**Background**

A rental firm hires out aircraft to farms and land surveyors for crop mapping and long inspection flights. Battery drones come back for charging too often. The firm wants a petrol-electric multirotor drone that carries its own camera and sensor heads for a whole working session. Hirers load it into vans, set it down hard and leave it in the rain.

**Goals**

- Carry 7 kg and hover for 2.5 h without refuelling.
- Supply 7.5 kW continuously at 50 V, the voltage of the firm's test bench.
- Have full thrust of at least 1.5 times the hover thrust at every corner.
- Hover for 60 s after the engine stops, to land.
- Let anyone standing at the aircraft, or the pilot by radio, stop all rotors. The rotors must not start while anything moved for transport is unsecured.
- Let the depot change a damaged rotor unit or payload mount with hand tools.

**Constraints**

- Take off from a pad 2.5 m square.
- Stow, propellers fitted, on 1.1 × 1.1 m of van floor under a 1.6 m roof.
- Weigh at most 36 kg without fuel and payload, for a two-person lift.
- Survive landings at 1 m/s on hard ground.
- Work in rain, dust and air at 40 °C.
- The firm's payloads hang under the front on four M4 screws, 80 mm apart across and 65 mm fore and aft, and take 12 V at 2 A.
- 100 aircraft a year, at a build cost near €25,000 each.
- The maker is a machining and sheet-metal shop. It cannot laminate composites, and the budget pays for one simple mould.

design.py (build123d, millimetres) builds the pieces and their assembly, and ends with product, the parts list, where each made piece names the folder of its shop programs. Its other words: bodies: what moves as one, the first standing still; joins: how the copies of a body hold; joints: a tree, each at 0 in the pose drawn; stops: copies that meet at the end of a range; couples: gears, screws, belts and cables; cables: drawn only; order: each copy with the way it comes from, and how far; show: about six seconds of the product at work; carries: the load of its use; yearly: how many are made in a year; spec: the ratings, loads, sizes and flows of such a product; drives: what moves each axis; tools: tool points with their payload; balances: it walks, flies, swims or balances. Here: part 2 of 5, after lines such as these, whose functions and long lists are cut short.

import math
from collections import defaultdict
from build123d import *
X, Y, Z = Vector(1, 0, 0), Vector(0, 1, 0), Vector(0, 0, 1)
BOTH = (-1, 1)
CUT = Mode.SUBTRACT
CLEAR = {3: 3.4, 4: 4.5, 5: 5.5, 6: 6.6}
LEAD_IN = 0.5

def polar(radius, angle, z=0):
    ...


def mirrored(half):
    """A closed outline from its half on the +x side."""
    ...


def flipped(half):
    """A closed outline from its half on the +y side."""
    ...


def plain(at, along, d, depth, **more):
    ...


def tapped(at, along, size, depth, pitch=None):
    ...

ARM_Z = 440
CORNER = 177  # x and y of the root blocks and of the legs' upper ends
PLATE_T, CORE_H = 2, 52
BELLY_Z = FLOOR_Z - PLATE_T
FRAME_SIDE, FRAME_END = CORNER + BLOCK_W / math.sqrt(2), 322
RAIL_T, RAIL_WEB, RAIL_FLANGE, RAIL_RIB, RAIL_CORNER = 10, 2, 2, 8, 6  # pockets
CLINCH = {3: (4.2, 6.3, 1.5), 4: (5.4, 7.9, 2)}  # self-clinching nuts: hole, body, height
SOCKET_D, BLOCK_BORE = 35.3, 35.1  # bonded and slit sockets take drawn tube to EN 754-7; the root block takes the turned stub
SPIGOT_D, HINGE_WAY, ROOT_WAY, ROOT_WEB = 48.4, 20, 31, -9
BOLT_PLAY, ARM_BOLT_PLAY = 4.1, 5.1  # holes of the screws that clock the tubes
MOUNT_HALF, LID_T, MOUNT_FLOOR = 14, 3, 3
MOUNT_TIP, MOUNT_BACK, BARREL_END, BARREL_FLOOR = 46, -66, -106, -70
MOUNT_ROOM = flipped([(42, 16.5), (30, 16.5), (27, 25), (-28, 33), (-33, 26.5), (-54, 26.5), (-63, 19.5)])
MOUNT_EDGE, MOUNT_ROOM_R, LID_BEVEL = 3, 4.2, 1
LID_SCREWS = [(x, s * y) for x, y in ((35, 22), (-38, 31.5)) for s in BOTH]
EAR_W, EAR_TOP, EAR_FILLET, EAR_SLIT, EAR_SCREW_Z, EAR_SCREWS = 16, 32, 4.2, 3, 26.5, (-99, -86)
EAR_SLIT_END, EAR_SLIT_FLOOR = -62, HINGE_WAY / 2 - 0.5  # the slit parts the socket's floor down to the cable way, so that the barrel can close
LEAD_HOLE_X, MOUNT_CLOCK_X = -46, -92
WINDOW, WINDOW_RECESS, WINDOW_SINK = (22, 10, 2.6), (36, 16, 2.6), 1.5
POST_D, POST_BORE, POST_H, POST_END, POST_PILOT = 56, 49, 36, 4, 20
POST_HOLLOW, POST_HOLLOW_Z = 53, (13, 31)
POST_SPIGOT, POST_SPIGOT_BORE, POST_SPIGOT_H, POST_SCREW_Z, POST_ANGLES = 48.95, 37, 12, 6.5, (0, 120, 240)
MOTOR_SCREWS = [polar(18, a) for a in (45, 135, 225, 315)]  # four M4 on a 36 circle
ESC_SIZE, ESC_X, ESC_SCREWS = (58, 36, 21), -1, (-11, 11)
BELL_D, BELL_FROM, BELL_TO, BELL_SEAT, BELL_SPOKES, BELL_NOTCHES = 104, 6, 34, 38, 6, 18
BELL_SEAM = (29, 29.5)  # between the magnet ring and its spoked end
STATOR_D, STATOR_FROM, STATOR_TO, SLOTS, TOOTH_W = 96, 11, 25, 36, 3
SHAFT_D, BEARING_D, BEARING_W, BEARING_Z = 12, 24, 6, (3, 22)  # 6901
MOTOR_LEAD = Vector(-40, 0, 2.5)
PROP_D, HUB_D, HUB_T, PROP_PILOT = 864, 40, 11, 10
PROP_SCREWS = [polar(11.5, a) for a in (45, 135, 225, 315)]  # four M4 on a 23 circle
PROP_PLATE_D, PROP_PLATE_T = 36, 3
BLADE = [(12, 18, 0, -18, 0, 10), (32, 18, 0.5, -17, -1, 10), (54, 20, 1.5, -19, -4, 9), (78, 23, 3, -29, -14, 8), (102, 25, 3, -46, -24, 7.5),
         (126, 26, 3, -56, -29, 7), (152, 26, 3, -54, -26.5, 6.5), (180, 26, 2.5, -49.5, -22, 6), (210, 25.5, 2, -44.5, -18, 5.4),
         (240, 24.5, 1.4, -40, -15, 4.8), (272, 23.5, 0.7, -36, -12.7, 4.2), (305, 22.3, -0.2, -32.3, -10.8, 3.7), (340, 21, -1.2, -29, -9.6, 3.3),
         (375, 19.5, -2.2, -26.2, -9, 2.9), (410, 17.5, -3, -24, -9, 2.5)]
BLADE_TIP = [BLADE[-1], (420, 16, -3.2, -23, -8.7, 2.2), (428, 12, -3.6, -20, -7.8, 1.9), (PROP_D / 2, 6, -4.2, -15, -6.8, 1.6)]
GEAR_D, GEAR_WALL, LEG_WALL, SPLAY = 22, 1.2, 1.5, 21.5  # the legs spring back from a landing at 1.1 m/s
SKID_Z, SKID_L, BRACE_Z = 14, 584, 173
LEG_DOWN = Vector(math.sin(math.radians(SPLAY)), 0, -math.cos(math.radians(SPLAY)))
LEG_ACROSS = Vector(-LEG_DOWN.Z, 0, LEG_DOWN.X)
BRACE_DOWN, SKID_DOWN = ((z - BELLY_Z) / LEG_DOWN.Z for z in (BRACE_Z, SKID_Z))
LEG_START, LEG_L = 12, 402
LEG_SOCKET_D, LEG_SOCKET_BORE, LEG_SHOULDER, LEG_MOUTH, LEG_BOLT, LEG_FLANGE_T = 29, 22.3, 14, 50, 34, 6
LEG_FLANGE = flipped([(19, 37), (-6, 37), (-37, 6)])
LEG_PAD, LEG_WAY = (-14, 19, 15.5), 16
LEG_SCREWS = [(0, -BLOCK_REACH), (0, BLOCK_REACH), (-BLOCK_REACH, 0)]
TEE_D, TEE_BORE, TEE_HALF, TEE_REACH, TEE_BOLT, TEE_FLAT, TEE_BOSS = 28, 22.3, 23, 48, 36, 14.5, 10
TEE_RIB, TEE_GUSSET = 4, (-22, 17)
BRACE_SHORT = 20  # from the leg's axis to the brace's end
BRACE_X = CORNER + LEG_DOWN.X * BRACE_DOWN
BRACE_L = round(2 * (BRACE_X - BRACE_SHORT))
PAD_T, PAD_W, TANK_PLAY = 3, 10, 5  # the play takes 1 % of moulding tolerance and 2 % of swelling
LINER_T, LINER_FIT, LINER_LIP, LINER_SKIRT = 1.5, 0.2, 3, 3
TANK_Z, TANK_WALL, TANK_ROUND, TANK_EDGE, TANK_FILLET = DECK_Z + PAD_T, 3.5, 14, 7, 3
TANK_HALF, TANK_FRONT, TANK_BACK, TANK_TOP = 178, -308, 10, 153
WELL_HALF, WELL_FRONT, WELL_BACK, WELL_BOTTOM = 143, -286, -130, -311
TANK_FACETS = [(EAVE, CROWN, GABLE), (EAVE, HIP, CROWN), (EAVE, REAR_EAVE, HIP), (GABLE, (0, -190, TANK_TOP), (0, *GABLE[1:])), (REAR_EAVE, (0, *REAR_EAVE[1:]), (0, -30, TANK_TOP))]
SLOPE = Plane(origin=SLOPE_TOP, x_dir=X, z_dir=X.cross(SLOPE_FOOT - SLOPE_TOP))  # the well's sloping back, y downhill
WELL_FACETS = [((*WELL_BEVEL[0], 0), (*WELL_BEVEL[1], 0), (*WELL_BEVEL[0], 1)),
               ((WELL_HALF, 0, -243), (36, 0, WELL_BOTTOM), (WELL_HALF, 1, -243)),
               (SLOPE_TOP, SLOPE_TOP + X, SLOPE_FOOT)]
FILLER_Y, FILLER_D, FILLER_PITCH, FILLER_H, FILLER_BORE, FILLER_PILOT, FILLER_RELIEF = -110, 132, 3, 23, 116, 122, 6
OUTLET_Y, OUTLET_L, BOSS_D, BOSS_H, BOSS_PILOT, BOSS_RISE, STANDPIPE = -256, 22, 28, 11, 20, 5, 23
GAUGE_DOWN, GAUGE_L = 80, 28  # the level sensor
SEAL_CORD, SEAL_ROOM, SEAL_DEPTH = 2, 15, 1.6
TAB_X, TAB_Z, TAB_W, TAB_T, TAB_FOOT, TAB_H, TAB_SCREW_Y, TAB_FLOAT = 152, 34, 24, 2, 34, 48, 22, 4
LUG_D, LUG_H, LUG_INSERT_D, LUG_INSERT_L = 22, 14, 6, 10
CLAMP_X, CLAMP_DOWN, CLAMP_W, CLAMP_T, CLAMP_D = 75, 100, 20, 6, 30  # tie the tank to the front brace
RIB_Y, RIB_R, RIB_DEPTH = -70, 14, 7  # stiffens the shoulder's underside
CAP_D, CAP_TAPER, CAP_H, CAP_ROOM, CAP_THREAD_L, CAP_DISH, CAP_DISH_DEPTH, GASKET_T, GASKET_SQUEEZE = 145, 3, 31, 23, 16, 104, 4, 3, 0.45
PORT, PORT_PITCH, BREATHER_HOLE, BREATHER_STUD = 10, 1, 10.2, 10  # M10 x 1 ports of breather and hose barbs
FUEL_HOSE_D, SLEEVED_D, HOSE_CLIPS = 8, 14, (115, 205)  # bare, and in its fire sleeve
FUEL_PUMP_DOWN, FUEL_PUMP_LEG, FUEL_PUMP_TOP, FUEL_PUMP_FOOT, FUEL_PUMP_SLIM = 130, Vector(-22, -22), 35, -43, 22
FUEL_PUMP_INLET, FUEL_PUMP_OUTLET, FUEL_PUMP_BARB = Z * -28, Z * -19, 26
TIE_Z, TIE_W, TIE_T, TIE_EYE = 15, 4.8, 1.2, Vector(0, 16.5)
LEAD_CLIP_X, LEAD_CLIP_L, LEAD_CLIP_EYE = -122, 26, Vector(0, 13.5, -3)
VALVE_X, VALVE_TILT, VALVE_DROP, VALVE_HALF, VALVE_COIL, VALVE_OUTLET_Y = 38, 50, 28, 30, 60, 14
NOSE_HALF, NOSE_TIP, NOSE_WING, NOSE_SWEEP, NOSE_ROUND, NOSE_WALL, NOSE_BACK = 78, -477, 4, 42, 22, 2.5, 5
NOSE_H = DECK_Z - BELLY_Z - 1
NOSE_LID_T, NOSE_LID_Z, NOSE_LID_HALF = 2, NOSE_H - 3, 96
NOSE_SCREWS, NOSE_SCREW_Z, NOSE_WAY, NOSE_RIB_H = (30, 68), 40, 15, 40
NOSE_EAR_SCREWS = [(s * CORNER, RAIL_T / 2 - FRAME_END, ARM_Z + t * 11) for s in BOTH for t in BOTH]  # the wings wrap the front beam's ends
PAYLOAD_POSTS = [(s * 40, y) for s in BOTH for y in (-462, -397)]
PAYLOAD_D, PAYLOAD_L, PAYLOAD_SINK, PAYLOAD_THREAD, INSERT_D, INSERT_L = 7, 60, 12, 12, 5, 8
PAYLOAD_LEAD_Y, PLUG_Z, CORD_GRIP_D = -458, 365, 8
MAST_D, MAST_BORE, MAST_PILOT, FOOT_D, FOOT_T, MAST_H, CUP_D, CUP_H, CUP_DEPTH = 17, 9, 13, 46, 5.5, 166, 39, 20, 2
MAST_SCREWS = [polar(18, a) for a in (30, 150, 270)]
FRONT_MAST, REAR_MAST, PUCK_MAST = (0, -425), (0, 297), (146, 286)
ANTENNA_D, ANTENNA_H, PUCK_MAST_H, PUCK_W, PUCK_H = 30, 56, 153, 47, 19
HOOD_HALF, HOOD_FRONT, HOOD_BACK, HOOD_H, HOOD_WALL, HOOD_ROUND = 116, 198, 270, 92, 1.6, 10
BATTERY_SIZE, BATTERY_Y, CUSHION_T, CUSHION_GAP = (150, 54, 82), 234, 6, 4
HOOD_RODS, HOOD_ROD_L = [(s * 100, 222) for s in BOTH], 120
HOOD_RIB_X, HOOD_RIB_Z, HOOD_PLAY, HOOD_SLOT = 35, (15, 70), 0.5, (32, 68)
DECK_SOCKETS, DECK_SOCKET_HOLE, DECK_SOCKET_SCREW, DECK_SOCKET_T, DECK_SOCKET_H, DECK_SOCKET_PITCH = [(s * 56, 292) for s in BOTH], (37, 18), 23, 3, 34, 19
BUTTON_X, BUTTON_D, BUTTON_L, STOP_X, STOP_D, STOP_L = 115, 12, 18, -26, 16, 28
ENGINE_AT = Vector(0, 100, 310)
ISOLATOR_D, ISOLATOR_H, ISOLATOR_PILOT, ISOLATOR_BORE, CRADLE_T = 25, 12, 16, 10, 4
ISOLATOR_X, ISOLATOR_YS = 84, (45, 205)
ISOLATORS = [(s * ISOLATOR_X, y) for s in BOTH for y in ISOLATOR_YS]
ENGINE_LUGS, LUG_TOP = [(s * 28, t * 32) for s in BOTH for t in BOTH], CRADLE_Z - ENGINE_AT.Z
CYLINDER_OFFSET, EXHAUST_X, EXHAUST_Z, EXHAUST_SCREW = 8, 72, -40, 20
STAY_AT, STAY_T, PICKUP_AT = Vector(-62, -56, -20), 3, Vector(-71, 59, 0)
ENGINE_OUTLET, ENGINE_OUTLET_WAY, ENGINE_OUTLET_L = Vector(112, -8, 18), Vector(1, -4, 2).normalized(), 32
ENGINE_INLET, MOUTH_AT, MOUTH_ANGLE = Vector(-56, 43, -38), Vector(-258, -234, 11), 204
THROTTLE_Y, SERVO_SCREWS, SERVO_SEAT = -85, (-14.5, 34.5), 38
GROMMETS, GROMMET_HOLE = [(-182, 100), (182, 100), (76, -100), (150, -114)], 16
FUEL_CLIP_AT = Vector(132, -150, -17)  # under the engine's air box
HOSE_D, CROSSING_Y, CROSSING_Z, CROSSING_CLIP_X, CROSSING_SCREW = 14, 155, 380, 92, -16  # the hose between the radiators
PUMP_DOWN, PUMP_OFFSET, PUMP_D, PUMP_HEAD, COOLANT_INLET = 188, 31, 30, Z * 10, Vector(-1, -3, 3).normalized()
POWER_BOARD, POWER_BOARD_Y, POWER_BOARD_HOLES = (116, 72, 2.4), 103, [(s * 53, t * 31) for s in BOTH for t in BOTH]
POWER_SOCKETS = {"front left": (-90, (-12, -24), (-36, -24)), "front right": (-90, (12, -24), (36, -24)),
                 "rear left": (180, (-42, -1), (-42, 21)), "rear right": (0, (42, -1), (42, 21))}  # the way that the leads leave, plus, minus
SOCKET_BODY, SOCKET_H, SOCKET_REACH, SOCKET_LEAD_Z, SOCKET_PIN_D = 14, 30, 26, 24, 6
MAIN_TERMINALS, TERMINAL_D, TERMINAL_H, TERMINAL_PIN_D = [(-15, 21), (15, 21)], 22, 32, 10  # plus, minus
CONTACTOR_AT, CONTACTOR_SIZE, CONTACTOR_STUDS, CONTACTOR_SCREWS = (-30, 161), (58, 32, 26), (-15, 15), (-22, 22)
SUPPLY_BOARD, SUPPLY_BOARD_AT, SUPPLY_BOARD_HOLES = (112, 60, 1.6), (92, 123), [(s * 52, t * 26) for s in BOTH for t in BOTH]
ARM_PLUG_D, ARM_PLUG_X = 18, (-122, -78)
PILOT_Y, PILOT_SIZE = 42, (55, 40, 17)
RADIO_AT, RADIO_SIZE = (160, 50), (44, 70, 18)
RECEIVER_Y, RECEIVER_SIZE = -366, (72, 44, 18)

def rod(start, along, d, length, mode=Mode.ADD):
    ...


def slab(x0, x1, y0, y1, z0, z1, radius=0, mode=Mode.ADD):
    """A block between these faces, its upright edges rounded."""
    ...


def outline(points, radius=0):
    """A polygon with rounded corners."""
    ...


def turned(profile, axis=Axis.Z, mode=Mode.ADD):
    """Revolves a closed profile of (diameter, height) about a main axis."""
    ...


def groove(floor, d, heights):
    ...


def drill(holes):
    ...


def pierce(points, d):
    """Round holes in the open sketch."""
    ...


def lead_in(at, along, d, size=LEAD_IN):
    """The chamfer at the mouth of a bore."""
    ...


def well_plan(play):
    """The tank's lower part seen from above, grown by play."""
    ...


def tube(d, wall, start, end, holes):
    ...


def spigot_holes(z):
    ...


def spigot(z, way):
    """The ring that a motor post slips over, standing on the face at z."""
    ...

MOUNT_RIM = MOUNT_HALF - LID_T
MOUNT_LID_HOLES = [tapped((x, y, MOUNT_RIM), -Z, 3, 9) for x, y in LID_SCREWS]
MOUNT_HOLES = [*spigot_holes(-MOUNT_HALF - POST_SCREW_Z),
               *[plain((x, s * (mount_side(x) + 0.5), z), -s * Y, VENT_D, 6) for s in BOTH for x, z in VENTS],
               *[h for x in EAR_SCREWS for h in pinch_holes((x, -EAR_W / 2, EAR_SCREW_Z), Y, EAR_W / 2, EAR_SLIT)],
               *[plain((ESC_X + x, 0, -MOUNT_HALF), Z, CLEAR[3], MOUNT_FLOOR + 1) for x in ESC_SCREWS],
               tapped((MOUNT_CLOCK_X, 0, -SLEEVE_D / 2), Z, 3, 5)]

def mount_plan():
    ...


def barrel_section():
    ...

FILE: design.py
def make_motor_mount():
    """A tub for the speed controller, with the lower post's spigot and a pinch clamp for the arm, on which a screw clocks it upright."""
    with BuildPart() as mount:
        extrude(Plane.XY.offset(-MOUNT_HALF) * mount_plan(), MOUNT_HALF + MOUNT_RIM)
        extrude(Plane.YZ.offset(BARREL_END) * barrel_section(), MOUNT_BACK - BARREL_END)
        spigot(-MOUNT_HALF, -1)
        extrude(Plane.XY.offset(MOUNT_FLOOR - MOUNT_HALF) * outline(MOUNT_ROOM, MOUNT_ROOM_R), 2 * MOUNT_HALF, mode=CUT)
        rod((BARREL_END, 0, 0), X, SOCKET_D, BARREL_FLOOR - BARREL_END, CUT)
        lead_in((BARREL_END, 0, 0), X, SOCKET_D)
        rod((BARREL_FLOOR, 0, 0), X, HINGE_WAY, 10, CUT)
        slab(BARREL_END, EAR_SLIT_END, -EAR_SLIT / 2, EAR_SLIT / 2, EAR_SLIT_FLOOR, EAR_TOP, mode=CUT)
        rod((LEAD_HOLE_X, 0, -MOUNT_HALF), Z, GROMMET_HOLE, MOUNT_FLOOR, CUT)
        for size, depth in ((WINDOW_RECESS, WINDOW_SINK), (WINDOW, 5)):
            with BuildSketch(Plane.YZ.offset(MOUNT_TIP)):
                with Locations((0, -LID_T / 2)):
                    RectangleRounded(*size)
            extrude(amount=-depth, mode=CUT)
        drill([*MOUNT_LID_HOLES, *MOUNT_HOLES])
    return mount.part


LID_HOLES = [plain((x, y, LID_T), -Z, CLEAR[3], LID_T) for x, y in LID_SCREWS]
LID_SPIGOT_HOLES = spigot_holes(LID_T + POST_SCREW_Z)


def lid_plan():
    with BuildSketch() as plan:
        add(mount_plan())
        split(bisect_by=Plane.YZ.offset(MOUNT_BACK + 0.3))
    return plan.sketch


def make_mount_lid():
    with BuildPart() as lid:
        extrude(lid_plan(), LID_T)
        chamfer(lid.edges().group_by(Axis.Z)[-1], LID_BEVEL)
        spigot(LID_T, 1)
        rod((LEAD_HOLE_X, 0, 0), Z, GROMMET_HOLE, LID_T, CUT)
        drill([*LID_HOLES, *LID_SPIGOT_HOLES])
    return lid.part


POST_INSIDE = [(POST_BORE + 2 * LEAD_IN, 0), (POST_BORE, LEAD_IN), (POST_BORE, POST_H - POST_END), (POST_PILOT, POST_H - POST_END), (POST_PILOT, POST_H)]
POST_HOLES = [*[plain(p + Z * POST_H, -Z, CLEAR[4], POST_END + 1) for p in MOTOR_SCREWS],
              *[plain(polar(POST_D / 2, a, POST_SCREW_Z), -polar(1, a), CLEAR[4], 6, countersink=9) for a in POST_ANGLES]]


def make_motor_post():
    with BuildPart() as post:
        turned([(POST_D, 0), (POST_D, POST_H), *POST_INSIDE[::-1]])
        rod(Z * POST_HOLLOW_Z[0], Z, POST_HOLLOW, POST_HOLLOW_Z[1] - POST_HOLLOW_Z[0], CUT)
        drill(POST_HOLES)
    return post.part


def make_propeller_plate():
    with BuildPart() as plate:
        with BuildSketch():
            Circle(PROP_PLATE_D / 2)
            pierce([(0, 0)], PROP_PILOT)
            pierce(PROP_SCREWS, CLEAR[4])
        extrude(amount=PROP_PLATE_T)
    return plate.part


def make_motor_stator():
    """Base, bearing tube and lamination stack of the outrunner."""
    with BuildPart() as stator:
        turned([(16, -2), (POST_PILOT - 0.05, -2), (POST_PILOT - 0.05, 0), (62, 0), (62, 3), (46, 3), (46, 8), (30, 8), (30, 15), (64, 15), (64, STATOR_FROM), (72, STATOR_FROM),
                (72, STATOR_TO), (64, STATOR_TO), (64, 18), (30, 18), (30, 28), (BEARING_D, 28), (BEARING_D, BEARING_Z[1]), (21, BEARING_Z[1]),
                (21, BEARING_Z[0] + BEARING_W), (BEARING_D, BEARING_Z[0] + BEARING_W), (BEARING_D, BEARING_Z[0]), (16, BEARING_Z[0] - 1)])
        with BuildSketch(Plane.XY.offset(STATOR_FROM)):
            with PolarLocations((STATOR_D + 70) / 4, SLOTS):
                Rectangle((STATOR_D - 70) / 2, TOOTH_W)
        extrude(amount=STATOR_TO - STATOR_FROM)
        with BuildSketch(Plane.XY.offset(1)):
            with PolarLocations(31.5, 9, 20):
                Rectangle(4, 6)
        extrude(amount=STATOR_FROM)
        slab(MOTOR_LEAD.X, -28, -7, 7, 0, 5)
        for p in MOTOR_SCREWS:
            rod(p, Z, 4, 7, CUT)
    return stator.part


def make_motor_winding():
    """One coil on each tooth, linked by a ring of end turns."""
    with BuildPart() as winding:
        for k in range(SLOTS):
            with BuildSketch(Plane(origin=polar(37, 360 * k / SLOTS, (STATOR_FROM + STATOR_TO) / 2), x_dir=polar(1, 360 * k / SLOTS + 90), z_dir=polar(1, 360 * k / SLOTS))):
                add(outline(flipped([(3, 9), (1.5, 12), (-1.5, 12), (-3, 9)])))
                Rectangle(TOOTH_W, STATOR_TO - STATOR_FROM, mode=CUT)
        extrude(amount=10)
        turned([(71, 7.5), (77, 7.5), (77, 9.5), (71, 9.5)])
    return winding.part


def make_motor_bearing():
    with BuildPart() as bearing:
        turned([(SHAFT_D, 0), (BEARING_D, 0), (BEARING_D, BEARING_W), (SHAFT_D, BEARING_W)])
    return bearing.part


def make_motor_bell():
    """Magnet ring, spokes, propeller seat and shaft, with the collar that retains it."""
    shaft, top = SHAFT_D - 0.04, BEARING_Z[1] + BEARING_W
    with BuildPart() as bell:
        turned([(0, 1), (15, 1), (15, BEARING_Z[0] - 0.05), (shaft, BEARING_Z[0] - 0.05), (shaft, top + 0.05), (15, top + 0.05), (15, top + 1), (34, top + 1), (40, BELL_TO - 3),
                (STATOR_D + 1.5, BELL_TO - 3), (STATOR_D + 1.5, BELL_FROM), (BELL_D, BELL_FROM), (BELL_D, BELL_TO - 1.5), (BELL_D - 3, BELL_TO), (44, BELL_TO + 1), (36, BELL_SEAT),
                (PROP_PILOT - 0.05, BELL_SEAT), (PROP_PILOT - 0.05, BELL_SEAT + 4), (0, BELL_SEAT + 4)])
        groove(BELL_D - 1, BELL_D, BELL_SEAM)
        with BuildSketch(Plane.XY.offset(top)):
            Circle(STATOR_D / 2 - 1)
            Circle(24, mode=CUT)
            with PolarLocations(35, BELL_SPOKES):
                Rectangle(30, 7, mode=CUT)
        extrude(amount=BELL_SEAT - top, mode=CUT)
        with BuildSketch(Plane.XY.offset(BELL_TO - 2.5)):
            with PolarLocations(BELL_D / 2, BELL_NOTCHES, 10):
                Rectangle(3, 9)
        extrude(amount=3, mode=CUT)
        for p in PROP_SCREWS:
            rod(p + Z * BELL_SEAT, -Z, 4, 8, CUT)
    return bell.part


def aerofoil(hand, radius, lead_y, lead_z, trail_y, trail_z, thick):
    lead, trail = Vector(radius, hand * lead_y, lead_z), Vector(radius, hand * trail_y, trail_z)
    normal = X.cross(lead - trail).normalized() * hand
    camber = min(max(radius - 40, 0) / 60, 1) * 0.3 * thick
    stations = ((0.03, 0.2), (0.12, 0.38), (0.3, 0.48), (0.55, 0.42), (0.8, 0.26))
    faces = [[lead + (trail - lead) * s + normal * (side * thick * half + camber * 4 * s * (1 - s)) for s, half in stations] for side in BOTH]
    return Face(Wire([Edge.make_spline([lead, *points, trail], parameters=[0, 0.15, 0.32, 0.52, 0.72, 0.88, 1]) for points in faces]))


def propeller(hand):
    with BuildPart() as blade:
        for rows in (BLADE, BLADE_TIP):
            loft([aerofoil(hand, *row) for row in rows])
    with BuildPart() as prop:
        Cylinder(HUB_D / 2, HUB_T, rotation=(0, 0, 90))
        with PolarLocations(0, 2):
            add(blade.part)
        rod((0, 0, -HUB_T), Z, PROP_PILOT, 2 * HUB_T, CUT)
        for p in PROP_SCREWS:
            rod(p - Z * HUB_T, Z, 4.2, 2 * HUB_T, CUT)
    return prop.part


def make_anticlockwise_propeller():
    return propeller(1)


def make_clockwise_propeller():
    return propeller(-1)


def make_speed_controller():
    """Two potted controllers back to back, their finned faces toward the vents."""
    length, width, height = ESC_SIZE
    with BuildPart() as unit:
        slab(-length / 2, length / 2, -width / 2, width / 2, 0, height, 2)
        for s in BOTH:
            for z in (3, 7, 12, 16):
                slab(-length / 2 + 4, length / 2 - 4, s * (width / 2 - 3), s * width, z, z + 2, mode=CUT)
        for x in ESC_SCREWS:
            rod((x, 0, 0), Z, 3, 6, CUT)
    return unit.part


def make_navigation_lamp():
    with BuildPart() as lamp:
        Box(4, WINDOW[0] + 2, WINDOW[1] + 4, align=(Align.MAX, Align.CENTER, Align.CENTER))
        with BuildSketch(Plane.YZ):
            RectangleRounded(WINDOW[0] - 0.4, WINDOW[1] - 0.4, WINDOW[2])
        extrude(amount=1)
    return lamp.part


# ================================================================ landing gear
LEG_HOLES = [*[plain((s, -GEAR_D / 2, 0), Y, BOLT_PLAY, GEAR_D) for s in (LEG_BOLT, BRACE_DOWN)], plain((SKID_DOWN - TEE_BOLT, 0, GEAR_D / 2), -Z, BOLT_PLAY, GEAR_D)]
SKID_HOLES = [plain((s * CORNER, -GEAR_D / 2, 0), Y, BOLT_PLAY, GEAR_D) for s in BOTH]
BRACE_HOLES = [plain((s * (BRACE_X - TEE_BOLT), -GEAR_D / 2, 0), Y, BOLT_PLAY, GEAR_D) for s in BOTH]
LEG_FLANGE_HOLES = [plain((x, y, 0), -Z, CLEAR[4], LEG_FLANGE_T) for x, y in LEG_SCREWS]
LEG_SOCKET_HOLES = [plain(LEG_DOWN * LEG_BOLT - Y * LEG_SOCKET_D / 2, Y, BOLT_PLAY, LEG_SOCKET_D)]


def make_leg():
    return tube(GEAR_D, LEG_WALL, LEG_START, LEG_START + LEG_L, LEG_HOLES)


def make_skid():
    return tube(GEAR_D, GEAR_WALL, -SKID_L / 2, SKID_L / 2, SKID_HOLES)


def make_brace():
    return tube(GEAR_D, GEAR_WALL, -BRACE_L / 2, BRACE_L / 2, BRACE_HOLES)


def leg_flange_plan():
    with BuildSketch() as plan:
        add(outline(LEG_FLANGE))
        fillet([v for v in plan.vertices() if v.X < 0], 6)
    return plan.sketch


def make_leg_socket():
    near, far, half = LEG_PAD
    with BuildPart() as socket:
        slab(near, far, -half, half, -LEG_MOUTH, 0)
        split(bisect_by=Plane(origin=LEG_DOWN * LEG_SHOULDER, z_dir=-LEG_DOWN))
        extrude(leg_flange_plan(), -LEG_FLANGE_T)
        rod(LEG_DOWN * LEG_SHOULDER, LEG_DOWN, LEG_SOCKET_D, LEG_MOUTH - LEG_SHOULDER)
        rod(LEG_DOWN * LEG_START, LEG_DOWN, LEG_SOCKET_BORE, LEG_MOUTH, CUT)
        rod(LEG_DOWN * LEG_START, -LEG_DOWN, LEG_WAY, LEG_START + LEG_WAY / 4, CUT)
        lead_in(LEG_DOWN * LEG_MOUTH, -LEG_DOWN, LEG_SOCKET_BORE)
        drill([*LEG_FLANGE_HOLES, *LEG_SOCKET_HOLES])
    return socket.part


def tee(run, branch, floor, bolts, ribbed=False):
    """A sleeve along run and a blind socket along branch, with a flat boss for each cross bolt; ribbed adds a gusset and a rib between the bosses."""
    with BuildPart() as fitting:
        rod(-run * TEE_HALF, run, TEE_D, 2 * TEE_HALF)
        rod((0, 0, 0), branch, TEE_D - 0.4, TEE_REACH)
        for at, along in bolts:
            rod(at - along * TEE_FLAT, along, TEE_BOSS, 2 * TEE_FLAT)
        if ribbed:
            slab(-TEE_BOLT, 0, -TEE_FLAT, TEE_FLAT, -TEE_RIB / 2, TEE_RIB / 2)
            extrude(Plane.XZ * outline([(0, 0), (-TEE_BOLT, 0), (-TEE_BOLT, TEE_D / 2 - 1), TEE_GUSSET, (-TEE_HALF * run.X, TEE_GUSSET[1])]), TEE_RIB / 2, both=True)
        rod(-run * TEE_REACH, run, TEE_BORE, 2 * TEE_REACH, CUT)
        rod(branch * floor, branch, TEE_BORE, TEE_REACH, CUT)
        for mouth, inward in ((run * TEE_HALF, -run), (-run * TEE_HALF, run), (branch * TEE_REACH, -branch)):
            lead_in(mouth, inward, TEE_BORE, 0.8)
        drill([plain(at - along * TEE_FLAT, along, 4.3, 2 * TEE_FLAT) for at, along in bolts])
    return fitting.part


BRACE_TEE_BOLTS = [(Vector(), Y), (-X * TEE_BOLT, Y)]
SKID_TEE_BOLTS = [(Vector(), LEG_ACROSS), (-LEG_DOWN * TEE_BOLT, LEG_ACROSS)]


def make_brace_tee():
    return tee(LEG_DOWN, -X, BRACE_SHORT - 0.5, BRACE_TEE_BOLTS, ribbed=True)


def make_skid_tee():
    return tee(Y, -LEG_DOWN, SKID_DOWN - LEG_START - LEG_L, SKID_TEE_BOLTS)


# ================================================================ tank
def faceted(half, front, back, bottom, top, facets, inset):
    """A block trimmed by facets on both sides, all its edges rounded; inset gives the room inside."""
    r = TANK_ROUND
    with BuildPart() as block:
        slab(r - half, half - r, front + r, back - r, bottom + r, top - r)
        for corners in facets:
            a, b, c = map(Vector, corners)
            n = (b - a).cross(c - a).normalized()
            for s in BOTH if abs(n.X) > 0.01 else (1,):
                normal = Vector(s * n.X, n.Y, n.Z)
                split(bisect_by=Plane(origin=Vector(s * a.X, a.Y, a.Z) - normal * r, z_dir=normal), keep=Keep.BOTTOM)
        offset(amount=r - inset, kind=Kind.ARC)
    return block.part


def tank_body(inset=0):
    """The closed moulding, or with inset the room in it."""
    with BuildPart() as body:
        add(faceted(TANK_HALF, TANK_FRONT, TANK_BACK, -2 * TANK_ROUND, TANK_TOP, TANK_FACETS, inset))
        split(bisect_by=Plane.XY.offset(inset))
        fillet(body.edges().group_by(Axis.Z)[0], TANK_EDGE - inset)
        rod((-TANK_HALF - 1, RIB_Y, RIB_DEPTH - RIB_R), X, 2 * (RIB_R + inset), 2 * TANK_HALF + 2, CUT)
        groove = [f for f in body.faces().filter_by(GeomType.CYLINDER) if abs(f.center().Y - RIB_Y) < 1 and abs(f.center().X) < 1 and f.center().Z < RIB_R]
        fillet(groove[0].edges(), TANK_EDGE - 1 - inset)
        add(faceted(WELL_HALF, WELL_FRONT, WELL_BACK, WELL_BOTTOM, 3 * TANK_ROUND, WELL_FACETS, inset))
        steps = [f for f in body.faces().filter_by(Plane.XY) if f.inner_wires()]
        fillet([e for f in steps for e in f.inner_wires()[0].edges()], TANK_FILLET + inset)
    return body.part


TANK_HOLES = [plain((0, OUTLET_Y, WELL_BOTTOM), Z, BOSS_PILOT, 12), plain(SLOPE.from_local_coords((0, GAUGE_DOWN, 0)), -SLOPE.z_dir, BOSS_PILOT, 12)]


def make_tank():
    """Its shoulder lies on the deck, and its lower part hangs through the frame."""
    with BuildPart() as tank:
        add(tank_body())
        add(tank_body(TANK_WALL), mode=CUT)
        rod((0, FILLER_Y, TANK_TOP), -Z, FILLER_PILOT, 2 * TANK_WALL, CUT)
        drill(TANK_HOLES)
    return tank.part


FILLER_OUTSIDE = [(FILLER_BORE + 2, FILLER_H), (FILLER_D, FILLER_H - 3), (FILLER_D, FILLER_RELIEF + 1), (FILLER_D - 4, FILLER_RELIEF + 1), (FILLER_D - 4, 1.5), (FILLER_D, 1.5), (FILLER_D, 0),
                  (FILLER_PILOT, 0), (FILLER_PILOT, -TANK_WALL)]


def make_filler_neck():
    """Spin-welded into the tank's top. Its lip is narrow, so that a hand can squeeze the gasket."""
    with BuildPart() as neck:
        turned([*FILLER_OUTSIDE, (FILLER_BORE, -TANK_WALL), (FILLER_BORE, FILLER_H)])
    return neck.part


CAP_OUTSIDE = [(CAP_D - 2, 0), (CAP_D, 1), (CAP_D - CAP_TAPER, CAP_H - 3), (CAP_D - CAP_TAPER - 6, CAP_H)]
CAP_INSIDE = [(FILLER_D + 4, 0), (FILLER_D, 2), (FILLER_D, 2 + CAP_THREAD_L), (FILLER_D + 1, 2 + CAP_THREAD_L), (FILLER_D + 1, CAP_ROOM)]
CAP_TOP = [(CAP_DISH + 2 * CAP_DISH_DEPTH, CAP_H), (CAP_DISH, CAP_H - CAP_DISH_DEPTH)]
CAP_RECESS = [(SEAL_ROOM, CAP_H - CAP_DISH_DEPTH), (SEAL_ROOM, CAP_H - CAP_DISH_DEPTH - SEAL_DEPTH)]


def make_tank_cap():
    with BuildPart() as cap:
        turned([*CAP_OUTSIDE, *CAP_TOP, *CAP_RECESS, (BREATHER_HOLE, CAP_RECESS[1][1]), (BREATHER_HOLE, CAP_ROOM), *CAP_INSIDE[::-1]])
    return cap.part


def make_cap_gasket():
    """Seals the cap on the filler neck"""
    with BuildPart() as gasket:
        with BuildSketch():
            Circle((FILLER_D + 1) / 2)
            pierce([(0, 0)], FILLER_BORE - 6)
        extrude(amount=GASKET_T)
    return gasket.part


def make_tank_pad():
    with BuildPart() as pad:
        with BuildSketch():
            add(well_plan(TANK_PLAY + 0.5 + PAD_W))
            add(well_plan(TANK_PLAY + 0.5), mode=CUT)
        extrude(amount=PAD_T)
    return pad.part


def make_tank_liner():
    """Lines the tank's way through the frame, so that its wall meets no sheet edge; two lips trap it between the plates"""
    outer, top = TANK_PLAY + LINER_T, CORE_H + PLATE_T
    with BuildPart() as liner:
        extrude(Plane.XY.offset(-PLATE_T - LINER_SKIRT) * well_plan(outer), top + PLATE_T + LINER_SKIRT, dir=Z)
        for z in (0, CORE_H - LINER_FIT - LINER_T):
            extrude(Plane.XY.offset(z) * well_plan(outer + LINER_LIP), LINER_T, dir=Z)
        extrude(well_plan(TANK_PLAY), 2 * CORE_H, both=True, mode=CUT)
        fillet([e for k in (0, -1) for e in liner.faces().sort_by(Axis.Z)[k].inner_wires()[0].edges()], 1)
    return liner.part


CLAMP_LUG = Vector(0, CLAMP_DOWN, LUG_H) - SLOPE.to_local_coords(Vector(0, -CORNER, BRACE_Z - TANK_Z))  # from the brace's axis to the lug's face

def make_tank_clamp():
    """Rings the front brace under the fuel's centre of mass; its slot takes the moulding's tolerance"""
    _, y, z = CLAMP_LUG
    with BuildPart() as clamp:
        rod(-X * CLAMP_W / 2, X, CLAMP_D, CLAMP_W)
        slab(-CLAMP_W / 2, CLAMP_W / 2, y - LUG_D / 2, CLAMP_T, z, z + CLAMP_T, 4)
        rod(-X * CLAMP_W / 2, X, TEE_BORE, CLAMP_W, CUT)
        for s in BOTH:
            lead_in(s * X * CLAMP_W / 2, -s * X, TEE_BORE)
        with BuildSketch(Plane.XY.offset(z)):
            with Locations((0, y)):
                SlotCenterToCenter(TAB_FLOAT, CLEAR[5], rotation=90)
        extrude(amount=CLAMP_T, mode=CUT)
    return clamp.part


def folded(points, thickness, width):
    """Sheet along a line of (x, z) corners on its middle, bent to an inner radius of one thickness."""
    with BuildPart() as sheet:
        with BuildSketch(Plane.XZ):
            with BuildLine():
                FilletPolyline(*points, radius=1.5 * thickness)
            trace(line_width=thickness)
        extrude(amount=width / 2, both=True)
    return sheet.part


def make_tank_tab():
    """Holds the tank's rear edge down on the deck; its slots let the polyethylene swell"""
    t = TAB_T
    with BuildPart() as tab:
        add(folded([(t / 2, TAB_H), (t / 2, t / 2), (TAB_FOOT, t / 2)], t, TAB_W))
        with BuildSketch():
            with Locations((TAB_SCREW_Y, 0)):
                SlotCenterToCenter(TAB_FLOAT, CLEAR[4])
        extrude(amount=t, mode=CUT)
        with BuildSketch(Plane.YZ):
            with Locations((0, PAD_T + TAB_Z)):
                SlotCenterToCenter(TAB_FLOAT, CLEAR[5])
        extrude(amount=t, mode=CUT)
    return tab.part


LUG_OUTSIDE = [(LUG_D - 6, LUG_H), (LUG_D, 4), (LUG_D, 0)]
LUG_FLOOR = LUG_H - LUG_INSERT_L - 1.5


def make_tank_lug():
    """Spin-welded on the tank's back, which stays unpierced; it takes a heat-set insert"""
    with BuildPart() as lug:
        turned([*LUG_OUTSIDE, (0, 0), (0, LUG_FLOOR), (LUG_INSERT_D, LUG_FLOOR), (LUG_INSERT_D, LUG_H)])
    return lug.part


def make_breather():
    with BuildPart() as valve:
        turned([(3, -BREATHER_STUD), (PORT, -BREATHER_STUD), (PORT, 0), (17, 0), (17, 9), (9, 11), (9, 19), (3, 19)])
    return valve.part


BOSS_OUTSIDE = [(BOSS_D - 6, -BOSS_H), (BOSS_D, 5 - BOSS_H), (BOSS_D, 0), (BOSS_PILOT, 0), (BOSS_PILOT, BOSS_RISE)]
BOSS_INSIDE = [(SEAL_ROOM, -BOSS_H), (SEAL_ROOM, SEAL_DEPTH - BOSS_H), (BREATHER_HOLE, SEAL_DEPTH - BOSS_H), (BREATHER_HOLE, BOSS_RISE)]


def make_outlet_boss():
    """Spin-welded into the tank; a nut inside draws a fitting against the O-ring in its recess."""
    with BuildPart() as boss:
        turned([*BOSS_OUTSIDE, *BOSS_INSIDE[::-1]])
    return boss.part


def make_tank_outlet():
    """A coupling that shuts when the hose's plug is drawn; its stem stands above water and dirt."""
    with BuildPart() as outlet:
        turned([(5, STANDPIPE), (PORT, STANDPIPE), (PORT, 0), (17, 0), (17, -3), (12, -3), (12, -13), (15, -13), (15, -19), (9, -19), (9, -OUTLET_L), (5, -OUTLET_L)])
    return outlet.part


def make_level_sensor():
    """Reads the head of fuel over its diaphragm"""
    with BuildPart() as sensor:
        turned([(4, STANDPIPE), (PORT, STANDPIPE), (PORT, 0), (17, 0), (17, -6), (15, -6), (15, 8 - GAUGE_L), (9, 8 - GAUGE_L), (9, -GAUGE_L), (0, -GAUGE_L), (0, 0), (4, 0)])
    return sensor.part


def make_fuel_valve():
    """Clip round the brace, body with its inlet along y and its outlet along the brace, and coil; it shuts when its current stops"""
    with BuildPart() as valve:
        rod(-X * 6, X, GEAR_D + 5, 12)
        slab(-6, 6, -6, 6, -VALVE_DROP, 0)
        rod((0, -18, -VALVE_DROP), Y, 18, 36)
        rod((0, 0, -VALVE_DROP), -Y, 7, VALVE_HALF)
        rod((0, VALVE_OUTLET_Y, -VALVE_DROP), X, 7, VALVE_HALF)
        rod((0, 0, -VALVE_COIL), Z, 20, VALVE_COIL - VALVE_DROP - 6)
        rod(-X * 6, X, GEAR_D, 12, CUT)
    return valve.part


FUEL_PUMP_DRAW, FUEL_PUMP_WAY = Vector(-LEG_DOWN.X, 0, LEG_DOWN.Z), Vector(-LEG_ACROSS.X, 0, LEG_ACROSS.Z)  # plumb and level, once the pump leans with its leg


def make_fuel_pump():
    """Motor above and pump head below, along z, with a band clip round the leg; it draws at its foot and delivers inward."""
    neck = TIE_Z - TIE_W
    with BuildPart() as can:
        turned([(0, FUEL_PUMP_FOOT), (FUEL_PUMP_SLIM - 4, FUEL_PUMP_FOOT), (FUEL_PUMP_SLIM, FUEL_PUMP_FOOT + 2), (FUEL_PUMP_SLIM, neck - 12), (PUMP_D, neck), (PUMP_D, FUEL_PUMP_TOP - 2),
                (PUMP_D - 4, FUEL_PUMP_TOP), (0, FUEL_PUMP_TOP)])
        rod(FUEL_PUMP_LEG - Z * 5, Z, GEAR_D + 2, 10)
        rod((0, 0, 0), FUEL_PUMP_LEG, 9, FUEL_PUMP_LEG.length)
        rod(FUEL_PUMP_LEG - Z * 5, Z, GEAR_D, 10, CUT)
        rod(FUEL_PUMP_INLET, FUEL_PUMP_DRAW, 7, FUEL_PUMP_BARB)
        rod(FUEL_PUMP_OUTLET, FUEL_PUMP_WAY, 7, FUEL_PUMP_BARB)
    return can.part


def make_cable_tie():
    """Holds the fuel pump's lead to its can."""
    with BuildPart() as tie:
        with BuildSketch():
            Circle(PUMP_D / 2 + TIE_T)
            with Locations(TIE_EYE):
                Circle(1.5 + TIE_T)
            with PolarLocations(PUMP_D / 2 + 2.5, 1, -40):
                Rectangle(5, 7)
            pierce([(0, 0)], PUMP_D)
            pierce([TIE_EYE - Y * 0.2], 3.4)
        extrude(amount=TIE_W / 2, both=True)
    return tie.part


def make_outlet_seal():
    with BuildPart() as ring:
        Torus((PORT + SEAL_CORD) / 2, SEAL_CORD / 2)
    return ring.part


def make_breather_seal():
    return make_outlet_seal()


def twin_clip(eye, d, length):
    with BuildPart() as clip:
        rod((0, 0, 0), eye, 6, eye.length)
        for grow, mode in ((4, Mode.ADD), (0, CUT)):
            for at, size in ((Vector(), GEAR_D), (eye, d)):
                rod(at - X * length / 2, X, size + grow, length, mode)
    return clip.part


def make_hose_clip():
    """Holds the sleeved fuel hose along the front brace, in line with the valve's outlet"""
    return twin_clip(Vector(0, VALVE_OUTLET_Y, -VALVE_DROP), SLEEVED_D, 8)


def make_lead_clip():
    """Holds the slack of the level sensor's lead on the front brace."""
    return twin_clip(LEAD_CLIP_EYE, 3, LEAD_CLIP_L)


# ================================================================ nose, masts and battery
def nose_plan(inset=0):
    """The nose from above, or with inset the room in it."""
    sweep_y = -FRAME_END - NOSE_WING - NOSE_SWEEP
    half, back = (NOSE_LID_HALF - inset, -FRAME_END - NOSE_BACK - inset + NOSE_WALL) if inset else (CORNER, -FRAME_END)
    with BuildSketch() as plan:
        add(outline(mirrored([(NOSE_HALF - inset, NOSE_TIP + inset), (NOSE_HALF - inset, sweep_y), (half, sweep_y), (half, back)])))
        fillet(plan.vertices().group_by(Axis.Y)[0], NOSE_ROUND - inset)
        for s in BOTH:
            with Locations((s * (NOSE_HALF + NOSE_SWEEP), sweep_y)):
                Circle(NOSE_SWEEP + inset, mode=CUT)
                Rectangle(2 * CORNER, 2 * NOSE_SWEEP, align=(Align.MIN if s > 0 else Align.MAX, Align.CENTER), mode=CUT)
    return plan.sketch


def nose_half(side):
    with BuildPart() as shell:
        extrude(nose_plan(), NOSE_H)
        extrude(Plane.XY.offset(NOSE_WALL) * nose_plan(NOSE_WALL), NOSE_H, mode=CUT)
        for x, y in PAYLOAD_POSTS:
            rod((x, y, 0), Z, 13, NOSE_LID_Z)
            slab(x, math.copysign(NOSE_HALF - 2, x), y - NOSE_WALL / 2, y + NOSE_WALL / 2, 0, NOSE_RIB_H)
            rod((x, y, 0), Z, PAYLOAD_D + 0.2, PAYLOAD_SINK, CUT)  # the socket takes a knock off the post's stud
            rod((x, y, PAYLOAD_SINK), Z, INSERT_D, INSERT_L + 2, CUT)
            rod((x, y, NOSE_LID_Z), -Z, 3.3, 14, CUT)
        for x in NOSE_SCREWS:
            rod((side * x, -FRAME_END, NOSE_SCREW_Z), -Y, 10, 16)
            rod((side * x, -FRAME_END, NOSE_SCREW_Z), -Y, 3.3, 14, CUT)
        slab(side * CORNER, side * (CORNER + NOSE_WALL), 1 - NOSE_WING - FRAME_END, RAIL_T - FRAME_END, 0, NOSE_H)
        drill([plain((x, y, z - BELLY_Z), side * X, CLEAR[3], NOSE_WALL) for x, y, z in NOSE_EAR_SCREWS if x * side > 0])
        rod((0, -FRAME_END, ARM_Z - BELLY_Z), -Y, NOSE_WAY, NOSE_BACK + 1, CUT)
        rod((0, PAYLOAD_LEAD_Y, 0), Z, CORD_GRIP_D, NOSE_WALL, CUT)
        split(bisect_by=Plane.YZ, keep=Keep.TOP if side > 0 else Keep.BOTTOM)
        chamfer([e for e in shell.edges().filter_by(Axis.Z) if abs(e.center().X) < 0.01 and e.center().Y < NOSE_TIP + 0.01], 0.6)
    return shell.part


def make_left_nose():
    return nose_half(-1)


def make_right_nose():
    return nose_half(1)


def make_nose_lid():
    with BuildPart() as lid:
        with BuildSketch():
            add(nose_plan(NOSE_WALL + 0.4))
            pierce(PAYLOAD_POSTS, CLEAR[4])
            pierce([p + FRONT_MAST for p in MAST_SCREWS], CLINCH[3][0])
            pierce([FRONT_MAST], MAST_PILOT)
        extrude(amount=NOSE_LID_T)
    return lid.part


PAYLOAD_OUTSIDE = [(3, INSERT_L), (4, INSERT_L - LEAD_IN), (4, 1.5), (3, 1.5), (3, 0), (PAYLOAD_D, 0), (PAYLOAD_D, -PAYLOAD_L)]
PAYLOAD_HOLES = [tapped((0, 0, -PAYLOAD_L), Z, 4, PAYLOAD_THREAD)]
PAYLOAD_FLATS = (5.5, 16 - PAYLOAD_L, 23 - PAYLOAD_L)  # across flats, from, to: above the tapped hole


def make_payload_post():
    with BuildPart() as post:
        turned([(0, INSERT_L), *PAYLOAD_OUTSIDE, (0, -PAYLOAD_L)])
        drill(PAYLOAD_HOLES)
        for s in BOTH:
            slab(-PAYLOAD_D, PAYLOAD_D, s * PAYLOAD_FLATS[0] / 2, s * PAYLOAD_D, *PAYLOAD_FLATS[1:], mode=CUT)
    return post.part


def mast(height, head):
    """A flanged and flared foot whose pilot bushes the cable hole, a hollow stem, and head: the profile of its top, as (diameter, height from the top, negative below it)."""
    with BuildPart() as stem:
        with BuildSketch(Plane.XZ):
            with BuildLine():
                top = [(d / 2, height + z) for d, z in head]
                pilot = [(MAST_BORE / 2, -PLATE_T - 1), (MAST_PILOT / 2 - 0.7, -PLATE_T - 1), (MAST_PILOT / 2 - 0.2, -PLATE_T), (MAST_PILOT / 2 - 0.2, 0)]
                Polyline((MAST_D / 2, 30), *top, (MAST_BORE / 2, top[-1][1]), *pilot, (FOOT_D / 2, 0), (FOOT_D / 2, FOOT_T), (14, FOOT_T))
                TangentArc((MAST_D / 2, 30), (14, FOOT_T), tangent=(0, -1))
            make_face()
        revolve(axis=Axis.Z)
        drill([plain(p, Z, CLEAR[3], FOOT_T) for p in MAST_SCREWS])
    return stem.part


def make_antenna_mast():
    seat = ANTENNA_D + 2.2
    return mast(MAST_H, [(MAST_D, -CUP_H), (CUP_D - 3, -CUP_H), (CUP_D, 1.5 - CUP_H), (CUP_D, -1), (CUP_D - 2, 0), (seat, 0), (seat, -CUP_DEPTH)])


def make_puck_mast():
    return mast(PUCK_MAST_H, [(MAST_D, -8), (PUCK_W - 5, -3), (PUCK_W - 5, 0)])


def make_helical_antenna():
    with BuildPart() as antenna:
        turned([(0, 0), (ANTENNA_D + 2, 0), (ANTENNA_D + 2, 6), (ANTENNA_D, 8), (ANTENNA_D - 1, ANTENNA_H), (0, ANTENNA_H)])
        fillet(antenna.edges().group_by(Axis.Z)[-1], 3)
    return antenna.part


def make_compass_puck():
    with BuildPart() as puck:
        slab(-PUCK_W / 2, PUCK_W / 2, -PUCK_W / 2, PUCK_W / 2, 0, PUCK_H, 13)
        fillet(puck.edges().group_by(Axis.Z)[-1], 5)
        fillet(puck.edges().group_by(Axis.Z)[0], 2.5)
        rod(Z * PUCK_H, -Z, 5, 0.8, CUT)  # its lamp, and the window of its switch
        slab(-4, 4, 12, 16, PUCK_H - 0.8, PUCK_H, 1.5, CUT)
    return puck.part


def make_paddle_antenna():
    """A bulkhead stud, a ringed knuckle, and the blade hanging from it."""
    with BuildPart() as antenna:
        turned([(0, -9), (8, -9), (8, 0), (13, 0), (13, 5), (11.5, 5), (11.5, 6), (13, 6), (13, 12), (11.5, 12), (11.5, 13), (13, 13), (13, 30), (11, 32), (11, 39), (0, 39)], Axis.X)
        with BuildPart():
            with BuildSketch(Plane.XZ):
                add(outline([(35, 8), (47, 8), (54, -28), (54, -58), (49, -58), (38, -30)], 2.4))
            blade = extrude(amount=8, both=True)
            fillet(blade.faces().filter_by(Plane.XZ).edges(), 2)
    return antenna.part


def make_payload_plug():
    with BuildPart() as plug:
        slab(-4, 4, -3, 3, 0, 14, 1)
    return plug.part


def make_cord_grip():
    """Lies between the nose's halves and takes the pull off the payload lead"""
    with BuildPart() as grip:
        turned([(3, -2), (11, -2), (11, 0), (CORD_GRIP_D, 0), (CORD_GRIP_D, NOSE_WALL), (11, NOSE_WALL), (11, NOSE_WALL + 2), (3, NOSE_WALL + 2)])
    return grip.part


def make_deck_socket():
    """A flanged socket with the battery's plug in it; it stands behind the hood, where a hand pulls the plug"""
    length, width = (size - 0.6 for size in DECK_SOCKET_HOLE)
    with BuildPart() as pair:
        slab(-DECK_SOCKET_SCREW - 4, DECK_SOCKET_SCREW + 4, -11, 11, 0, DECK_SOCKET_T, 3)
        slab(-length / 2, length / 2, -width / 2, width / 2, -10, 14, 2)
        slab(1 - length / 2, length / 2 - 1, 1 - width / 2, width / 2 - 1, 14, DECK_SOCKET_H, 5)
        drill([plain((s * DECK_SOCKET_SCREW, 0, 0), Z, CLEAR[3], DECK_SOCKET_T) for s in BOTH])
    return pair.part


def make_battery_hood():
    """Two wing nuts draw it down on the battery, which six tapered ribs steer in from 7 mm aside and then hold."""
    t, roof, (low, high) = HOOD_WALL, HOOD_H - HOOD_WALL, HOOD_RIB_Z
    length, width = (size / 2 + HOOD_PLAY for size in BATTERY_SIZE[:2])
    with BuildPart() as hood:
        slab(-HOOD_HALF, HOOD_HALF, HOOD_FRONT, HOOD_BACK, 0, HOOD_H, HOOD_ROUND)
        fillet(hood.edges().group_by(Axis.Z)[-1], 3)
        slab(t - HOOD_HALF, HOOD_HALF - t, HOOD_FRONT + t, HOOD_BACK - t, 0, roof, HOOD_ROUND - t, CUT)
        for s, wall in zip(BOTH, (HOOD_FRONT + t, HOOD_BACK - t)):
            rib = outline([(wall, low), (BATTERY_Y + s * width, high), (BATTERY_Y + s * width, roof), (wall, roof)])
            for k in BOTH:
                extrude(Plane.YZ.offset(k * HOOD_RIB_X) * rib, t / 2, both=True)
        for s, (x, y) in zip(BOTH, HOOD_RODS):
            extrude(Plane.XZ.offset(-y) * outline([(x, low), (s * length, high), (s * length, roof), (x, roof)]), t / 2, both=True)
            rod((x, y, 5.5), Z, 11, roof - 5.5)  # comes down on the rod's nut
            rod((x, y, 0), Z, CLEAR[6], HOOD_H, CUT)
            lead_in((x, y, 5.5), Z, CLEAR[6], 1)
        with BuildSketch(Plane.XZ.offset(-HOOD_BACK)):  # vents, and slots for the leads
            with Locations((0, HOOD_H / 2)), GridLocations(14, 0, 5, 1):
                SlotOverall(50, 5, rotation=90)
            with Locations(*[(x, 0) for x, _ in DECK_SOCKETS]):
                RectangleRounded(HOOD_SLOT[0], 2 * HOOD_SLOT[1], 5)
        extrude(amount=t, mode=CUT)
    return hood.part


def make_battery_cushion():
    """Foam above and below the battery, which the hood squeezes by a third"""
    with BuildPart() as cushion:
        slab(-60, 60, -20, 20, 0, CUSHION_T, 5)
    return cushion.part


def cased(length, width, height, radius=3):
    with BuildPart() as case:
        slab(-length / 2, length / 2, -width / 2, width / 2, 0, height, radius)
        chamfer(case.edges().group_by(Axis.Z)[-1], 1)
    return case.part


def make_battery():
    return cased(*BATTERY_SIZE)


def make_flight_controller():
    return cased(*PILOT_SIZE)


def make_positioning_receiver():
    return cased(*RECEIVER_SIZE)


def make_data_radio():
    return cased(*RADIO_SIZE)


def make_push_button():
    with BuildPart() as button:
        turned([(0, -BUTTON_L), (9, -BUTTON_L), (9, -12), (BUTTON_D, -12), (BUTTON_D, 0), (17, 0), (17, 2), (11, 3), (11, 5), (0, 5)])
    return button.part


def make_stop_button():
    with BuildPart() as button:
        turned([(0, -STOP_L), (14, -STOP_L), (14, -13), (STOP_D, -13), (STOP_D, 0), (22, 0), (22, 5), (14, 6), (14, 12), (30, 12), (30, 17), (22, 21), (0, 22)])
    return button.part


def make_contactor():
    """Its two studs carry the cable lugs under insulating caps."""
    with BuildPart() as unit:
        add(cased(*CONTACTOR_SIZE))
        for x in CONTACTOR_STUDS:
            rod((x, 0, CONTACTOR_SIZE[2]), Z, TERMINAL_D, 18)
        for x in CONTACTOR_SCREWS:
            rod((x, 0, 0), Z, 4, 8, CUT)
    return unit.part


def bare_board(size, holes, pins=()):
    with BuildPart() as board:
        with BuildSketch():
            RectangleRounded(*size[:2], 3)
            pierce(holes, 3.2)
            for points, d in pins:
                pierce(points, d)
        extrude(amount=size[2])
    return board.part


def make_power_board():
    return bare_board(POWER_BOARD, POWER_BOARD_HOLES, [([p for _, *poles in POWER_SOCKETS.values() for p in poles], SOCKET_PIN_D), (MAIN_TERMINALS, TERMINAL_PIN_D)])


def make_supply_board():
    return bare_board(SUPPLY_BOARD, SUPPLY_BOARD_HOLES)


def make_power_socket():
    """The board's contact post with the lead's latching right-angle plug on it; it pulls off upward."""
    with BuildPart() as pair:
        turned([(0, -3), (SOCKET_PIN_D - 0.1, -3), (SOCKET_PIN_D - 0.1, 0), (SOCKET_BODY, 0), (SOCKET_BODY, 8), (SOCKET_BODY - 2, 8), (SOCKET_BODY - 2, 9), (SOCKET_BODY, 9),
                (SOCKET_BODY, SOCKET_H), (0, SOCKET_H)])
        rod(Z * SOCKET_LEAD_Z, X, 10, SOCKET_REACH)
    return pair.part


def make_main_terminal():
    """A stud in the board, with its nut and cable lugs under an insulating cap."""
    with BuildPart() as terminal:
        turned([(0, -3), (TERMINAL_PIN_D - 0.1, -3), (TERMINAL_PIN_D - 0.1, 0), (18, 0), (18, 14), (TERMINAL_D, 14), (TERMINAL_D, TERMINAL_H), (0, TERMINAL_H)])
    return terminal.part


def make_arm_plug():
    """A mated pair, slim enough for the hinge's cable way; it comes out of the tube when the pod is drawn off"""
    start, end = ARM_PLUG_X
    middle = (start + end) / 2
    with BuildPart() as pair:
        turned([(0, start), (ARM_PLUG_D, start), (ARM_PLUG_D, middle - 1), (ARM_PLUG_D - 2, middle), (ARM_PLUG_D, middle + 1), (ARM_PLUG_D, end), (0, end)], Axis.X)
    return pair.part


def grommet(wall):
    with BuildPart() as ring:
        turned([(12, -2), (20, -2), (20, 0), (GROMMET_HOLE, 0), (GROMMET_HOLE, wall), (18, wall), (GROMMET_HOLE, wall + 2), (12, wall + 2)])
    return ring.part


def make_frame_grommet():
    return grommet(PLATE_T)


def make_mount_grommet():
    return grommet(LID_T)


# ================================================================ generator set
EXHAUST_SCREWS = [Vector(s * EXHAUST_X, s * CYLINDER_OFFSET + t * EXHAUST_SCREW, EXHAUST_Z) for s in BOTH for t in BOTH]
FUEL_CLIP_SCREW = FUEL_CLIP_AT + X * CROSSING_SCREW


def make_engine():
    """Crankcase, two water-jacketed cylinders, carburettor, air box and the generator's stator hub; the crank lies along y."""
    with BuildPart() as engine:
        turned([(0, -56), (60, -56), (84, -44), (84, 44), (60, 58), (104, 58), (104, 68), (70, 68), (70, 104), (0, 104)], Axis.Y)
        for s in BOTH:
            y = s * CYLINDER_OFFSET
            slab(s * 30, s * 46, y - 35, y + 35, -35, 35, 4)
            rod((s * 46, y, 0), s * X, 64, 56)
            rod((s * 102, y, 0), s * X, 72, 20)
            rod((s * 122, y, 0), s * X, 18, 36)
            rod((s * 149, y, 0), Z, 12, 26)
            slab(s * EXHAUST_X - 15, s * EXHAUST_X + 15, y - 27, y + 27, EXHAUST_Z, -10, 5)
            rod((s * EXHAUST_X, y, EXHAUST_Z), Z, 22, 12, CUT)
            for a in (45, 135, 225, 315):
                rod((s * 122, y + polar(28, a).X, polar(28, a).Y), s * X, 8, 5)
        for x, y in ENGINE_LUGS:
            rod((x, y, 20), Z, 16, LUG_TOP - 20)
            rod((x, y, LUG_TOP), -Z, 6, 12, CUT)
        rod((0, -56, 0), -Y, 36, 57)
        slab(-20, 40, THROTTLE_Y - 10, THROTTLE_Y + 10, 12, 22)
        for x in SERVO_SCREWS:
            slab(x - 4, x + 4, THROTTLE_Y - 8, THROTTLE_Y + 8, 22, SERVO_SEAT)
            rod((x, THROTTLE_Y, SERVO_SEAT), -Z, 3, 9, CUT)
        slab(-30, 188, -162, -112, FUEL_CLIP_AT.Z, 35, 8)
        rod(FUEL_CLIP_SCREW, Z, 4, 7, CUT)
        rod(ENGINE_OUTLET, ENGINE_OUTLET_WAY, 11, ENGINE_OUTLET_L)  # coolant outlet
        rod(ENGINE_INLET, X, 11, 16)  # coolant inlet
        slab(-42, -20, 28, ENGINE_INLET.Y + 7, -45, -15)
        rod((16, THROTTLE_Y + 14, 0), X, 7, 14)  # fuel inlet
        slab(40, 62, 46, 68, 8, 44)  # phase terminals
        slab(PICKUP_AT.X - 6, -45, PICKUP_AT.Y, PICKUP_AT.Y + 5, -6, 6)
        rod(PICKUP_AT, Y, 9, 12)  # crank pick-up, facing the flywheel's rim
        slab(STAY_AT.X - 7, -26, STAY_AT.Y - 7, -38, STAY_AT.Z, STAY_AT.Z + 12, 4)  # ear for the silencer's stay
        rod((0, -40, 0), Y, 20.1, 150, CUT)
        rod((0, -112, 0), Y, 22, 50, CUT)
        rod((0, THROTTLE_Y, -15), Z, 6.1, 40, CUT)
        for p in (*EXHAUST_SCREWS, STAY_AT):
            rod(p, Z, 5, 10, CUT)
    return engine.part


def make_generator_winding():
    with BuildPart() as winding:
        turned([(70, 76), (84, 76), (84, 102), (70, 102)], Axis.Y)
        with BuildSketch(Plane.XZ.offset(-74)):
            with PolarLocations(53, 18):
                RectangleRounded(26, 12, 3)
        extrude(amount=-30)
    return winding.part


def make_generator_rotor():
    """Crankshaft and the spoked magnet bell, which is also the flywheel."""
    with BuildPart() as rotor:
        turned([(0, -39.9), (20, -39.9), (20, 104.1), (46, 104.1), (46, 107), (136, 107), (136, 72), (148, 72), (148, 112), (46, 112), (46, 116), (18, 116), (18, 122), (0, 122)], Axis.Y)
        with BuildSketch(Plane.XZ.offset(-106)):
            Circle(66)
            Circle(30, mode=CUT)
            with PolarLocations(48, 18):
                Rectangle(40, 6, mode=CUT)
        extrude(amount=-7, mode=CUT)
    return rotor.part


def make_throttle_valve():
    with BuildPart() as valve:
        rod((0, 0, -14.9), Z, 6, 37)
        rod((0, -0.75, 0), Y, 20.6, 1.5)
        rod((0, 0, 22.1), Z, 11, 7)
        rod((0, 0, 29.1), -Z, 6, 5, CUT)
    return valve.part


def make_servo_case():
    with BuildPart() as case:
        slab(-10, 30, -10, 10, 30, 66, 2)
        slab(SERVO_SCREWS[0] - 4, SERVO_SCREWS[1] + 4, -9, 9, SERVO_SEAT, SERVO_SEAT + 2.5, 2)
        rod((0, 0, 30), Z, 6.1, 8, CUT)
        drill([plain((x, 0, SERVO_SEAT), Z, CLEAR[3], 2.5) for x in SERVO_SCREWS])
    return case.part


def make_servo_output():
    with BuildPart() as spline:
        rod((0, 0, 24.1), Z, 6, 13.8)
    return spline.part


def pipe_run(points, d, bend):
    with BuildPart() as run:
        with BuildLine() as way:
            FilletPolyline(*points, radius=bend)
        with BuildSketch(Plane(origin=points[0], z_dir=Vector(points[1]) - Vector(points[0]))):
            Circle(d / 2)
        sweep(path=way.line)
    return run.part


def make_silencer():
    """Two headers run into a can beside the tank; a second chamber points out to the left, and a stay ties the can to the crankcase."""
    can, mouth, out, anchor = Vector(-154, -215, -26), MOUTH_AT, polar(1, MOUTH_ANGLE), Vector(-130, -135, STAY_AT.Z)
    with BuildPart() as silencer:
        rod(can, Y, 78, 160)
        fillet(silencer.edges().filter_by(GeomType.CIRCLE), 4)
        rod(mouth, -out, 68, 112)
        for s, rise in ((-1, -64), (1, -92)):
            y = s * CYLINDER_OFFSET
            slab(s * EXHAUST_X - 15, s * EXHAUST_X + 15, y - 27, y + 27, EXHAUST_Z - 4, EXHAUST_Z, 5)
            ends = [(-160, y, rise), (-160, -70, -36)] if s < 0 else [(10, y, rise), (-50, -75, -75), (-140, -95, -36)]
            add(pipe_run([(s * EXHAUST_X, y, EXHAUST_Z - 2), (s * EXHAUST_X, y, rise), *ends], 25, 16))
            rod((s * EXHAUST_X, y, EXHAUST_Z), -Z, 22, 6, CUT)
        with BuildSketch(Plane(origin=(STAY_AT + anchor) / 2, x_dir=anchor - STAY_AT, z_dir=-Z)):
            SlotCenterToCenter((anchor - STAY_AT).length, 18)
        extrude(amount=STAY_T)
        rod(can + Y * 4, Y, 74, 100, CUT)
        rod(mouth, -out, 42, 104, CUT)
        drill([plain(p, -Z, CLEAR[5], 4) for p in (*EXHAUST_SCREWS, STAY_AT)])
    return silencer.part


def make_engine_cradle():
    """Carries the generator set between four pairs of rubber bushes"""
    lugs = [(ENGINE_AT.X + x, ENGINE_AT.Y + y) for x, y in ENGINE_LUGS]
    (front, back), side = ISOLATOR_YS, ISOLATOR_X + 15
    with BuildPart() as cradle:
        with BuildSketch():
            add(outline(mirrored([(side, front - 15), (side, front + 15), (46, front + 38), (46, back - 56), (side, back - 15), (side, back + 15), (side - 28, back + 15), (22, back - 44)]), 8))
            with Locations((0, ENGINE_AT.Y)):
                RectangleRounded(34, 70, 10, mode=CUT)
            pierce(lugs, CLEAR[6])
            pierce(ISOLATORS, ISOLATOR_PILOT + 0.2)
        extrude(amount=CRADLE_T)
    return cradle.part
